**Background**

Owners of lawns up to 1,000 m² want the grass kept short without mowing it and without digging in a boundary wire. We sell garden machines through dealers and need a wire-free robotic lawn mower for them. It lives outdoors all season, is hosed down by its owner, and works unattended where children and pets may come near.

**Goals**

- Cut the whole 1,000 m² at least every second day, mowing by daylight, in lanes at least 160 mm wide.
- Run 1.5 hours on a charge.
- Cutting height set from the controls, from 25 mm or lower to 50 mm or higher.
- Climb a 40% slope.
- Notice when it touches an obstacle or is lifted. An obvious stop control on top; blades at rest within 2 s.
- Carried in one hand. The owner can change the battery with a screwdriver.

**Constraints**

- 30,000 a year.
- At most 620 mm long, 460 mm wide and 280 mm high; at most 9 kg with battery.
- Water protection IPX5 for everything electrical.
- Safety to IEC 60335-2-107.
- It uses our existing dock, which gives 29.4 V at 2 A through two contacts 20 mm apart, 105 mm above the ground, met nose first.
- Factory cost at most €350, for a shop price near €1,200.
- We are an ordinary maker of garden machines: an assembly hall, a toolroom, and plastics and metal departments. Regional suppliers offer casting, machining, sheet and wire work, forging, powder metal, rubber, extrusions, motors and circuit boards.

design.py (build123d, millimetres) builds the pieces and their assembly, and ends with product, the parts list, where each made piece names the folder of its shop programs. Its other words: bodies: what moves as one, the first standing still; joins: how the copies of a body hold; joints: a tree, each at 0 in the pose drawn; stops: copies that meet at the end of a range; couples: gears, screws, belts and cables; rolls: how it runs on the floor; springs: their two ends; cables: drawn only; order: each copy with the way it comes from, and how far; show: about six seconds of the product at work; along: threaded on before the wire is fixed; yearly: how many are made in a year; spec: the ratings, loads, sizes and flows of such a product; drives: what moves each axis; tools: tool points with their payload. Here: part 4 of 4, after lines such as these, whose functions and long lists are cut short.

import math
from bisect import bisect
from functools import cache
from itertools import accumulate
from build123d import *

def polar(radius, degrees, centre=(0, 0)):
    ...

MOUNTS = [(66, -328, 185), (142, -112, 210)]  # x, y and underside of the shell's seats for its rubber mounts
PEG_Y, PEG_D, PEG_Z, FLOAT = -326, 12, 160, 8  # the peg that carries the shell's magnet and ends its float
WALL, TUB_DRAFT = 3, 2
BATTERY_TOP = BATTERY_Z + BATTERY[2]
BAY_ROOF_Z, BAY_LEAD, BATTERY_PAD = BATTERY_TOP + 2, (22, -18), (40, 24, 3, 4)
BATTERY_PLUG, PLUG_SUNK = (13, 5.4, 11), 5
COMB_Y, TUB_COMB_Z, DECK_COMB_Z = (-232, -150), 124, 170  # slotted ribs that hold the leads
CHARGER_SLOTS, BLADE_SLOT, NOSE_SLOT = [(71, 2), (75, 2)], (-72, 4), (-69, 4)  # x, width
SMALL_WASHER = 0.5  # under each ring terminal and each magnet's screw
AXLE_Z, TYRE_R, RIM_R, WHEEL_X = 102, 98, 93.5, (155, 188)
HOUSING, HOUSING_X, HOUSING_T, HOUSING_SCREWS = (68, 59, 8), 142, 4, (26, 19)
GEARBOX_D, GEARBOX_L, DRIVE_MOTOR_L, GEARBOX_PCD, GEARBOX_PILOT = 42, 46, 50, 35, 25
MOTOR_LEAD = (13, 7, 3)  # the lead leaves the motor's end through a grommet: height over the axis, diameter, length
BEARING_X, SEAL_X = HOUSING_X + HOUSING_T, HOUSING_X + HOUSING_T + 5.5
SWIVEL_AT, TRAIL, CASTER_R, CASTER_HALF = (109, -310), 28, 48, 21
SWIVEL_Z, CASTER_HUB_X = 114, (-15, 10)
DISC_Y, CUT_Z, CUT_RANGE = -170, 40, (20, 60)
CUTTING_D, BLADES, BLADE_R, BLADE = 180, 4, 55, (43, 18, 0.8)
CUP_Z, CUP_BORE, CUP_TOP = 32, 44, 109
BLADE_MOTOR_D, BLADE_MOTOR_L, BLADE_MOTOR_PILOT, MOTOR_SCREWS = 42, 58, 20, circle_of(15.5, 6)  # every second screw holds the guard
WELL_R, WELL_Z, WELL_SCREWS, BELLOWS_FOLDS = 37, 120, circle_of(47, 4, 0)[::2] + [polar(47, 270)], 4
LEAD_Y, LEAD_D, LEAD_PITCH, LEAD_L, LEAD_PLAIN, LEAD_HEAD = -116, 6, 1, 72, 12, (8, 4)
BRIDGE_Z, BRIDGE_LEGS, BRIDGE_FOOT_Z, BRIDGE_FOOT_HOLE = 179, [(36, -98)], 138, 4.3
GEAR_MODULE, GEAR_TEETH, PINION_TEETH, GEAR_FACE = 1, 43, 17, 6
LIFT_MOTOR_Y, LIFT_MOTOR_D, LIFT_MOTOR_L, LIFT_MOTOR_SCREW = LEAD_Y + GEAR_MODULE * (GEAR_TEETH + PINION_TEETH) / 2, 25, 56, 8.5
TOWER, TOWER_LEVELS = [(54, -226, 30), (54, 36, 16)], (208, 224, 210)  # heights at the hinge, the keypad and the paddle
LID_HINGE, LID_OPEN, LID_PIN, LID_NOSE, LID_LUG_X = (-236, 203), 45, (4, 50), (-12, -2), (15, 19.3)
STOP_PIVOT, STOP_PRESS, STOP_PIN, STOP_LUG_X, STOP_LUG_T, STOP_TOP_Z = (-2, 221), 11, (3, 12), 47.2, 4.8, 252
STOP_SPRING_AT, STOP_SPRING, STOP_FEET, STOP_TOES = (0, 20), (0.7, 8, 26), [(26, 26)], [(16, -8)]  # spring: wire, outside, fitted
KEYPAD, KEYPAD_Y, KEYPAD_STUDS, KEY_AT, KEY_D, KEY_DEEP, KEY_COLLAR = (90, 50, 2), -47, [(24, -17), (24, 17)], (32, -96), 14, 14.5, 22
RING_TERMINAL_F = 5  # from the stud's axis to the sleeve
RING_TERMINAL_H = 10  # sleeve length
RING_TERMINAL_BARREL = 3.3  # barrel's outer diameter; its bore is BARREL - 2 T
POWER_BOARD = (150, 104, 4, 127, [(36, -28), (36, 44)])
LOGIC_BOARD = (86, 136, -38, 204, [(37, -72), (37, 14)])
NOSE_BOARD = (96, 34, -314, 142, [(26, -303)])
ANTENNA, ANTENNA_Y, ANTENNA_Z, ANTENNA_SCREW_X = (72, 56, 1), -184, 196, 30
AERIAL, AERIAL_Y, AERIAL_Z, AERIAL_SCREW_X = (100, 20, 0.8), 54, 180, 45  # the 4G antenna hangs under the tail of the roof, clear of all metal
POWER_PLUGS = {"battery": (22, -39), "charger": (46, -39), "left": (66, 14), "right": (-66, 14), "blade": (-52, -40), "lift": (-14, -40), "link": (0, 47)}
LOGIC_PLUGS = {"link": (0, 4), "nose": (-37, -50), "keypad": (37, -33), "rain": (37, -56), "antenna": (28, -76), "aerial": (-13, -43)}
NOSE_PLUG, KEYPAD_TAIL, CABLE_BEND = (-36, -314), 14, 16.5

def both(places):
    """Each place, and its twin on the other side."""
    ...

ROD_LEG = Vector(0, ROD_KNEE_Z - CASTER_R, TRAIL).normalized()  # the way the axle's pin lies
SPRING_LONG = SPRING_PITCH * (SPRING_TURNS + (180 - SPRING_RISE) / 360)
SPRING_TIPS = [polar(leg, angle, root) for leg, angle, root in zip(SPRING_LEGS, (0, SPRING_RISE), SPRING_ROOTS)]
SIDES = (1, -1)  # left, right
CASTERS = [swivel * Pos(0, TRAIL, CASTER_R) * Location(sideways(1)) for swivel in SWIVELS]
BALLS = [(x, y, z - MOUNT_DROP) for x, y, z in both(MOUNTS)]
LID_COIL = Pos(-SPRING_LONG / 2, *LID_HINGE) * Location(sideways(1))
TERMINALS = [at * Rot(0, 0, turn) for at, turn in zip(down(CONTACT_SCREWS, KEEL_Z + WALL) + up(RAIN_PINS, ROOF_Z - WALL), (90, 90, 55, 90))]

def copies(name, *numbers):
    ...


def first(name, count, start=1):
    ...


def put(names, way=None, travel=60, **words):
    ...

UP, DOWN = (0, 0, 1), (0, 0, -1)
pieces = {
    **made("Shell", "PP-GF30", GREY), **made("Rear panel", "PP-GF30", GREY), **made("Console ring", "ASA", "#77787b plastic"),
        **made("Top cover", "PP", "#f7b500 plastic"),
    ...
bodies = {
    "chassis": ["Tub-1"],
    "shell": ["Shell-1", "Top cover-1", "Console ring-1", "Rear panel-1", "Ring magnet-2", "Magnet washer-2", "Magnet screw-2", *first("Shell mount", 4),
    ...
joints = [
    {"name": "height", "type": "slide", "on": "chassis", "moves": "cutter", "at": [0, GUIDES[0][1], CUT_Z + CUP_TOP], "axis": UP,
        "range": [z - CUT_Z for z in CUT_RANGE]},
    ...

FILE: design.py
joins = [  # bushes, spring pins and bearing rings are drawn at their nominal size, without the oversize that grips
    ["Breather-1", "Deck-1", "snap"], ["Battery pad-1", "Battery-1", "glue"], ["Lid pin-1", "Deck-1", "press"],
    ["Lift pinion-1", "Lift motor shaft-1", "press"],
    ["Battery plug-1", "Battery-1", "press"],  # its sprung contacts hold it
    ["Lead nut-1", "Motor cup-1", "press"],  # this and the blade inserts are melted in; they are drawn at the size of their holes, without their knurl
    *([name, "Deck-1", "press"] for name in first("Shell post", 4) + first("Stop pin", 2)),
    *([name, "Tub-1", "press"] for name in first("Guide rod", 2) + first("Swivel bush", 4)),
    *([name, "Motor cup-1", "press"] for name in first("Guide bush", 2)),
    *([name, "Disc-1", "press"] for name in first("Blade insert", BLADES)),
    *([name, "Shell-1", "snap"] for name in first("Shell mount", 4)),
]
drives = [
    {"joint": "disc", "by": ["Blade motor-1", "Blade motor shaft-1"], "rated": 0.15, "peak": 0.19, "speed": 2850 * 6},
    {"joint": "height", "by": ["Lift motor-1", "Lift motor shaft-1"], "rated": 50, "peak": 90, "speed": 2},
]
side_steps = {"drive": [], "caster": [], "wheel": []}
for n, (side, name) in enumerate(zip(SIDES, ("left", "right")), 1):
    out, back, pair = (side, 0, 0), (-side, 0, 0), (2 * n - 1, 2 * n)
    one = lambda *names: [f"{piece}-{n}" for piece in names]
    bodies[f"{name} wheel"] = one("Gearmotor shaft", "Bearing inner ring", "Wheel", "Tyre", "Wheel hub", "Wheel washer", "Wheel nut", "Wheel cover")
    bodies[f"{name} swivel"] = one("Caster rod", "Axle washer", "Axle pin", "End washer", "Axle screw") + copies("Swivel washer", *pair) + copies("Swivel pin", *pair)
    bodies[f"{name} caster"] = one("Caster inner half", "Caster outer half", "Caster tyre", "Caster cap") + copies("Axle bush", *pair) + first("Caster screw",
        3, 3 * n - 2)
    joints += [
        {"name": f"{name} wheel", "type": "hinge", "on": "chassis", "moves": f"{name} wheel", "at": [side * BEARING_X, 0, AXLE_Z], "axis": [1, 0, 0]},
        {"name": f"{name} swivel", "type": "hinge", "on": "chassis", "moves": f"{name} swivel", "at": [side * SWIVEL_AT[0], SWIVEL_AT[1], SWIVEL_Z], "axis": UP},
        {"name": f"{name} caster", "type": "hinge", "on": f"{name} swivel", "moves": f"{name} caster", "at": list(CASTERS[n - 1].position), "axis": [1, 0, 0]},
    ]
    drives.append({"joint": f"{name} wheel", "by": one("Gearmotor", "Gearmotor shaft"), "rated": 2.5, "peak": 4.5, "speed": 34 * 6})
    joins += [
        [*one("Bearing outer ring", "Drive housing"), "press"], [*one("Shaft seal", "Drive housing"), "press"],
        [*one("Bearing inner ring", "Gearmotor shaft"), "glue"],  # medium-strength anaerobic retaining compound keeps the ring from creeping on the shaft
        [*one("Tyre", "Wheel"), "overmould"], [*one("Wheel hub", "Wheel"), "press"], [*one("Wheel cover", "Wheel"), "snap"],
        [*one("Caster cap", "Caster outer half"), "snap"],
        *([f"Axle bush-{k}", f"{half}-{n}", "press"] for k, half in zip(pair, ("Caster inner half", "Caster outer half"))),
        *([pin_name, f"Caster rod-{n}", "press"] for pin_name in copies("Swivel pin", *pair) + one("Axle pin")),
    ]
    side_steps["drive"] += [
        {"group": f"{name} drive", "steps": [
            put(one("Drive housing")), put(one("Bearing outer ring", "Bearing inner ring"), out, 20),  # pressed by its outer ring, the bare housing on the anvil
            put(one("Gearmotor", "Gearmotor shaft"), back, 70), put(first("Gearmotor screw", 4, 4 * n - 3), out, 20),
            put(one("Shaft seal"), out, 40), put(one("Housing seal"), back, 102)]},
        put(f"@{name} drive", out, 110), put(first("Housing screw", 4, 4 * n - 3), out, 20),
    ]
    side_steps["caster"] += [
        {"group": f"{name} caster wheel", "steps": [
            put(one("Caster inner half")), put(f"Axle bush-{pair[0]}", (-1, 0, 0), 20), put(one("Caster tyre"), (1, 0, 0), 40),
                put(one("Caster outer half"), (1, 0, 0), 30),
            put(f"Axle bush-{pair[1]}", (1, 0, 0), 20), put(first("Caster screw", 3, 3 * n - 2), (1, 0, 0), 35)]},
        {"group": f"{name} caster", "steps": [
            put(one("Caster rod")), put(f"Swivel pin-{pair[0]}", (1, 0, 0), 15), put(one("Axle pin"), ROD_LEG, 15), put(one("Axle washer"), (1, 0, 0), 45),
            put(f"@{name} caster wheel", (1, 0, 0), 50), put(one("End washer"), (1, 0, 0), 15), put(one("Axle screw"), (1, 0, 0), 25),
                put(one("Caster cap"), (1, 0, 0), 15),
            put(f"Swivel washer-{pair[0]}", UP, 45)]},
        put(f"@{name} caster", DOWN, 100), put(f"Swivel washer-{pair[1]}", UP, 15), put(f"Swivel pin-{pair[1]}", out, 15),
    ]
    side_steps["wheel"] += [
        {"group": f"{name} wheel", "steps": [put(one("Wheel")), put(one("Tyre"), in_place="poured"),  # the tyre is injected round the wheel
            put(one("Wheel hub"), back, 25)]},
        put(f"@{name} wheel", out, 40), put(one("Wheel washer"), out, 20), put(one("Wheel nut"), out, 20), put(one("Wheel cover"), out, 20),
    ]


def terminal_steps(start, way):
    """Two terminals, each between its washer and nut."""
    two = lambda name: first(name, 2, start)
    return [put(two("Terminal washer"), way, 70), *(put(list(unit), way, 70) for unit in zip(two("Ring terminal"), two("Terminal sleeve"))),
        put(two("Terminal nut"), way, 70)]


order = [
    put("Tub-1"), put(copies("Swivel bush", 1, 3), DOWN, 20), put(copies("Swivel bush", 2, 4), UP, 20),
    *side_steps["drive"],
    {"group": "charger", "steps": [put("Charging block-1"), put(first("Charging contact", 2), UP, 50)]},
    put(first("Terminal seal", 2), DOWN, 10), put("@charger", DOWN, 50), put(first("Block screw", 2) + first("Terminal screw", 2), DOWN, 20),
    put(first("Terminal spacer", 2), UP, 70), *terminal_steps(1, UP),
    put("Bellows-1", UP, 80), put("Bellows ring-1", UP, 30), put(first("Well screw", 3) + first("Guide rod", 2), UP, 45),
    {"group": "cup", "steps": [put("Motor cup-1"), put(["Lead nut-1", "Guide bush-2"], UP, 20), put("Guide bush-1", DOWN, 15), put("Motor seal-1", UP, 95),
        put(["Blade motor-1", "Blade motor shaft-1"], UP, 115), put(first("Motor screw", 3), DOWN, 35)]},
    put("@cup", UP, 145),
    {"group": "bridge", "steps": [put("Lift bridge-1"), put(["Lift motor-1", "Lift motor shaft-1"], DOWN, 60), put(first("Lift motor screw", 2), UP, 20),
        put("Lift pinion-1", UP, 15)]},
    put("@bridge", UP, 70), put(first("Bridge screw", 2), UP, 65),
    {"group": "lead screw", "steps": [put("Lead screw-1"), put("Lift gear-1", DOWN, 80)]},
    put("@lead screw", UP, 80), put("Lead clip-1", (1, 0, 0), 15),
    put("Power board-1", UP, 70), put(first("Board screw", 4), UP, 20),
    *side_steps["caster"],
    {"group": "deck", "steps": [
        put("Deck-1"), put(["Keypad gasket-1", "Breather seal-1"], UP, 10), put(first("Shell post", 4) + first("Rain electrode", 2) + ["Breather-1", "Keypad-1",
            "Stop spring-1"], UP, 40),
        *terminal_steps(3, DOWN), put(first("Keypad nut", 4), DOWN, 90),
        put(["Logic board-1", "Nose board-1", "Antenna-1", "Aerial-1"], DOWN, 75), put(first("Board screw", 10, 5), DOWN, 75),
        *({"group": group, "steps": [put(piece), *(put(name, DOWN, 20) for name in rest)]}
            for group, (piece, *rest) in (("paddle", bodies["stop"]), ("key", bodies["key"]), ("lid", bodies["lid"]))),
        put("@key", UP, 30), put("Lid spring-1", UP, 30), put("@lid", UP, 50), put("Lid pin-1", (1, 0, 0), 80),
        put("@paddle", UP, 40), put("Stop pin-1", (1, 0, 0), 25), put("Stop pin-2", (-1, 0, 0), 25)]},
    put("Rim gasket-1", UP, 60), put("@deck", UP, 80), put(first("Rim screw", 11), DOWN, 160), put("Handle-1", DOWN, 90),
        put(first("Handle screw", 2) + first("Foot screw", 2), DOWN, 30),
    {"group": "pack", "steps": [put("Battery-1"), put(["Battery pad-1", "Battery plug-1"], UP, 15)]},
    put("Hatch gasket-1", DOWN, 20), put("@pack", DOWN, 65), put("Battery hatch-1", DOWN, 20), put(first("Hatch screw", 4), DOWN, 20),
    *side_steps["wheel"],
    put("Guard-1", DOWN, 40), put(first("Guard screw", 3), DOWN, 35), put("Hub-1", DOWN, 30), put("Hub washer-1", DOWN, 15), put("Hub screw-1", DOWN, 20),
    {"group": "disc", "steps": [put("Disc-1"), put(first("Blade insert", BLADES), DOWN, 15), put(first("Blade", BLADES), DOWN, 15),
        put(first("Blade screw", BLADES), DOWN, 15)]},
    put("@disc", DOWN, 30), put(first("Hub screw", 4, 2), DOWN, 20),
    {"group": "shell", "steps": [
        put("Shell-1"), put(first("Shell mount", 4), DOWN, 20), put("Ring magnet-2", DOWN, 130), put("Magnet washer-2", DOWN, 130),
            put("Magnet screw-2", DOWN, 130), put("Top cover-1", UP, 120), put("Console ring-1", UP, 60), put(first("Shell screw", 10), DOWN, 30),
            put("Rear panel-1", DOWN, 60), put(first("Panel screw", 4), DOWN, 30)]},
    put("@shell", UP, 220),
]


def cable(d, colour, *points):
    """A lead through points of the chassis, or (body, point)."""
    return {"d": d, "finish": f"{colour} rubber", "through": [list(p) if isinstance(p[0], str) else ["chassis", list(p)] for p in points]}


def arch(plug, z, up, degrees, angles, shift):
    """The points of a lead that comes from that side in plan and bends into a plug at z."""
    over = [(*polar(CABLE_BEND * (1 - math.cos(math.radians(a))), degrees, (plug[0] + shift, plug[1])), z + up * (5 + CABLE_BEND * math.sin(math.radians(a))))
        for a in angles]
    return [*over, (plug[0] + shift, plug[1], z)]


def power_plug(name, degrees, half=True, shift=0):
    return arch(POWER_PLUGS[name], POWER_BOARD[3] + 11, 1, degrees, range(180 if half else 90, -1, -45), shift)


def logic_plug(name, degrees, shift=0):
    return arch(LOGIC_PLUGS[name], LOGIC_BOARD[3] - 8, -1, degrees, (90, 45, 0), shift)


def barrel(k):
    """The points of a wire where it leaves a ring terminal."""
    return [tuple((TERMINALS[k] * Pos(RING_TERMINAL_F + RING_TERMINAL_H + out, 0, SMALL_WASHER + RING_TERMINAL_BARREL / 2)).position) for out in (0, 4)]


def combed(x, z, places=COMB_Y):
    return [(x, y + step, z) for y in places for step in (-4, 4)]


grommet = HOUSING_X - GEARBOX_L - DRIVE_MOTOR_L - MOTOR_LEAD[2]
motor_lead = [(grommet, 0), *(polar(14, degrees, (grommet - 3, 14)) for degrees in range(270, 89, -45)), (62, 28), (78, 27.5)]


# Rails: the pack gives 25.2 V (29.4 V charged), 6 A at most, through a fuse of 7.5 A on the power board; the dock's 29.4 V, 2 A reach it through the contacts,
# a fuse of 3 A, a switch that the controller works, and a diode. A converter, latched on by the power key or the dock, makes 5 V, 3 A;
# from it the logic board makes 3.3 V, 0.3 A (with 15 mA for the GNSS antenna) and 3.8 V, 2 A in bursts for the modem.
# STOP, an open lid or a missing key (RUN_A), or the controller (RUN_B), opens the motor rail's switch and drops three relays, which take the motors
# off their drivers and short their windings without any supply: the disc stops in 0.9 s. The same rail keeps the wheel brakes open, so they grip at every stop.
# Left and right gearmotor (1.2 A peak each): one L6235 each; blade motor (2.8 A peak): MCT8316Z; each by an 8-core lead (three phases, Hall sensors), with two cores more for a wheel brake.
# Lift motor (held to 0.2 A) and its encoder: DRV8871, by a 6-core lead. The 34-core ribbon carries commands, pulses and 5 V between the boards.
# Logic board: STOP, lid and key magnets (Hall sensors), gyro and tilt sensor, keypad (film tail), rain electrodes (two wires), GNSS and 4G antennas (a coax each),
# nose board (6-core lead). Nose board: a three-axis Hall sensor under the shell's magnet (bump, lift at the nose, shell off) and two coils for the dock's signal.
cables = [
    # The pack's lead has a loop under the power board, so that the pack comes out of its bay before it is unplugged
    cable(4, "red", (*BAY_LEAD, BATTERY_TOP - PLUG_SUNK + BATTERY_PLUG[2]), (22, -16, 112.5), (22, -11, 118), (22, -3, 120.6), (21, 10, 119.5), (13, 24, 117),
        (-3, 28, 115), (-16, 16, 115), (-16, -5, 115), (-6, -30, 115), (8, -48, 116), (19, -63, 121), (22, -72, 133), *power_plug("battery", 270)),
    # The right contact is the dock's plus, and goes to pin 1 of its plug
    *(cable(2, colour, *barrel(k), (15 + 10 * side, -279 - side, 102), (50 + 4 * side, -265 - side, 120), (x - 4, -248, TUB_COMB_Z), *combed(x, TUB_COMB_Z),
        (x, -105, 128), (60 + 2 * side, -72, 148), *power_plug("charger", 290, False, 2 * side))
      for k, (side, colour, (x, _)) in enumerate(zip(SIDES, ("black", "red"), CHARGER_SLOTS[::-1]))),
    # Each wheel motor's lead leaves its end, so that it goes ahead of the motor through the tub's spigot
    *(cable(4, "black", *((side * x, y, AXLE_Z + MOTOR_LEAD[0]) for x, y in motor_lead), (side * 91, 26.5, 119), (side * 96.5, 25.5, 131),
        *power_plug(name, 90 - side * 70)) for side, name in zip(SIDES, ("left", "right"))),

    cable(4, "black", *(("cutter", [x, DISC_Y + y, z]) for x, y, z in ((0, 0, CUT_Z + CUP_Z + WALL + BLADE_MOTOR_L), (0, 0, 146), (-12, -16, 163))),
        (-36, -212, 160), (-62, -211, 144), (-71, -185, 128), *combed(BLADE_SLOT[0], TUB_COMB_Z, COMB_Y[1:]), (-70, -118, 129), (-62, -85, 150),
        *power_plug("blade", 260, False)),
    cable(4, "grey", (1 - LIFT_MOTOR_D / 2, LIFT_MOTOR_Y, BRIDGE_Z - LIFT_MOTOR_L + 3), (-20, -85.5, 126), (-30, -80, 127.5), (-35, -71, 134),
        *power_plug("lift", 232)),
    # The ribbon is the one lead between tub and deck; its fold lets the deck be lifted to unplug it
    *(cable(1.2, "grey", *power_plug("link", 270, False, x)[::-1], (x, 0, 161), (x, -25, 162), (x, -40, 163.5), (x, -44.5, 165.5), (x, -46, 169.5),
        (x, -44, 173.5), (x, -39, 175), *logic_plug("link", 270, x)) for x in (-18, -9, 0, 9, 18)),
    cable(4, "blue", (*NOSE_PLUG, NOSE_BOARD[3] - 8), (-38, -310, 123), (-47, -297, 117), (-60, -281, 125), (-67, -268, 148), (-69, -253, 166),
        *combed(NOSE_SLOT[0], DECK_COMB_Z), (-68, -112, 170), (-60, -83, 173.5), *logic_plug("nose", 235)),
    cable(1.2, "black", (20, ANTENNA_Y + ANTENNA[1] / 2, ANTENNA_Z - 0.5), (22, -146, 196), (24, -115, 196), (27, -90, 197),
        (*LOGIC_PLUGS["antenna"], LOGIC_BOARD[3] - 3)),
    cable(1.2, "black", (-24, AERIAL_Y - AERIAL[1] / 2, AERIAL_Z - 0.4), (-27, 32, 181), (-31, 4, 186), (-25, -20, 194), (*LOGIC_PLUGS["aerial"], LOGIC_BOARD[3] - 3)),
    cable(0.4, "orange", (0, KEYPAD_Y + KEYPAD_TAIL, TOWER_LEVELS[1]), (0, -33, 218), (12, -33, 213), (40, -33, 212), (47, -33, 206), (45, -33, 201.4),
        (*LOGIC_PLUGS["keypad"], LOGIC_BOARD[3] - 2.6)),
    *(cable(1.4, "white", *barrel(k), (60 + 4 * side, -118, 182), (55 + 2 * side, -92, 176), *logic_plug("rain", 300, side)) for k, side in ((2, -1), (3, 1))),
]

product = {
    "name": "Wire-free robotic lawn mower",
    "yearly": 30000,
    "pieces": pieces, "bodies": bodies, "joins": joins, "joints": joints, "drives": drives, "order": order, "cables": cables,
    "stops": [
        *({"joint": "bump", "at": end, "between": ["Shell-1", "Deck-1"]} for end in (-FLOAT, FLOAT)),
        *({"joint": "stop", "at": end, "between": ["Stop paddle-1", "Deck-1"]} for end in (0, STOP_PRESS)),
        {"joint": "lid", "at": LID_OPEN, "between": ["Lid-1", "Deck-1"]},
    ],
    "couples": [
        {"follows": "lead screw", "drive": "height", "ratio": -360 / LEAD_PITCH, "between": ["Lead screw-1", "Lead nut-1"]},
        {"follows": "lift pinion", "drive": "lead screw", "ratio": -GEAR_TEETH / PINION_TEETH, "between": ["Lift pinion-1", "Lift gear-1"]},
    ],
    "springs": [  # the bellows is a seal that stretches and the mounts are rubber that bends
        {"copy": "Stop spring-1", "from": ["chassis", [*STOP_SPRING_AT, TOWER_LEVELS[2]]], "to": ["stop", [*STOP_SPRING_AT, TOWER_LEVELS[2] + STOP_SPRING[2]]]},
        {"copy": "Lid spring-1", **{end: [body, list((LID_COIL * Pos(*tip, z)).position)]
            for end, body, tip, z in zip(("from", "to"), ("chassis", "lid"), SPRING_TIPS, (0, SPRING_LONG))}},
        {"copy": "Bellows-1", "from": ["chassis", [0, DISC_Y, WELL_Z]], "to": ["cutter", [0, DISC_Y, CUT_Z + CUP_Z]]},
        *({"copy": f"Shell mount-{n}", "from": ["shell", list(seat)], "to": ["chassis", list(ball)]} for n, (seat, ball) in enumerate(zip(both(MOUNTS), BALLS), 1)),
    ],
    "rolls": {"along": [0, -1, 0], "wheels": [["left wheel", "Tyre-1"], ["right wheel", "Tyre-2"], ["left caster", "Caster tyre-1"],
        ["right caster", "Caster tyre-2"]]},
    "tools": [{"on": "Disc-1", "at": [0, DISC_Y, CUT_Z], "payload_kg": 0}],
    "show": [
        {"move": {"height": CUT_RANGE[0] - CUT_Z, "disc": 1080}, "seconds": 1.2},
        {"move": {"roll": 600, "disc": 4320}, "seconds": 2, "steady": True},
        {"move": {"bump": FLOAT, "height": CUT_RANGE[1] - CUT_Z, "disc": 5400}, "seconds": 0.8},
        {"move": {"bump": 0, "roll": 450, "left swivel": 180, "right swivel": 180, "disc": 6120}, "seconds": 0.8},
        {"move": {"stop": STOP_PRESS}, "seconds": 0.3},
        {"move": {"lid": LID_OPEN}, "seconds": 0.6},
        {"move": {"stop": 0}, "seconds": 0.2},
        {"move": {"lid": 10, "height": 0}, "seconds": 0.5},
        {"move": {"lid": 5, "stop": STOP_PRESS}, "seconds": 0.1},  # the lid's hooks push the paddle aside
        {"move": {"lid": 0}, "seconds": 0.1},
        {"move": {"stop": 0}, "seconds": 0.1},
    ],
    "spec": {"size": [413, 560, 252], "grams": 8300, "volts": 25.2, "watts": 42, "run_hours": 1.5, "ip": 45},  # the rating is IPX5, with no figure for solids
}
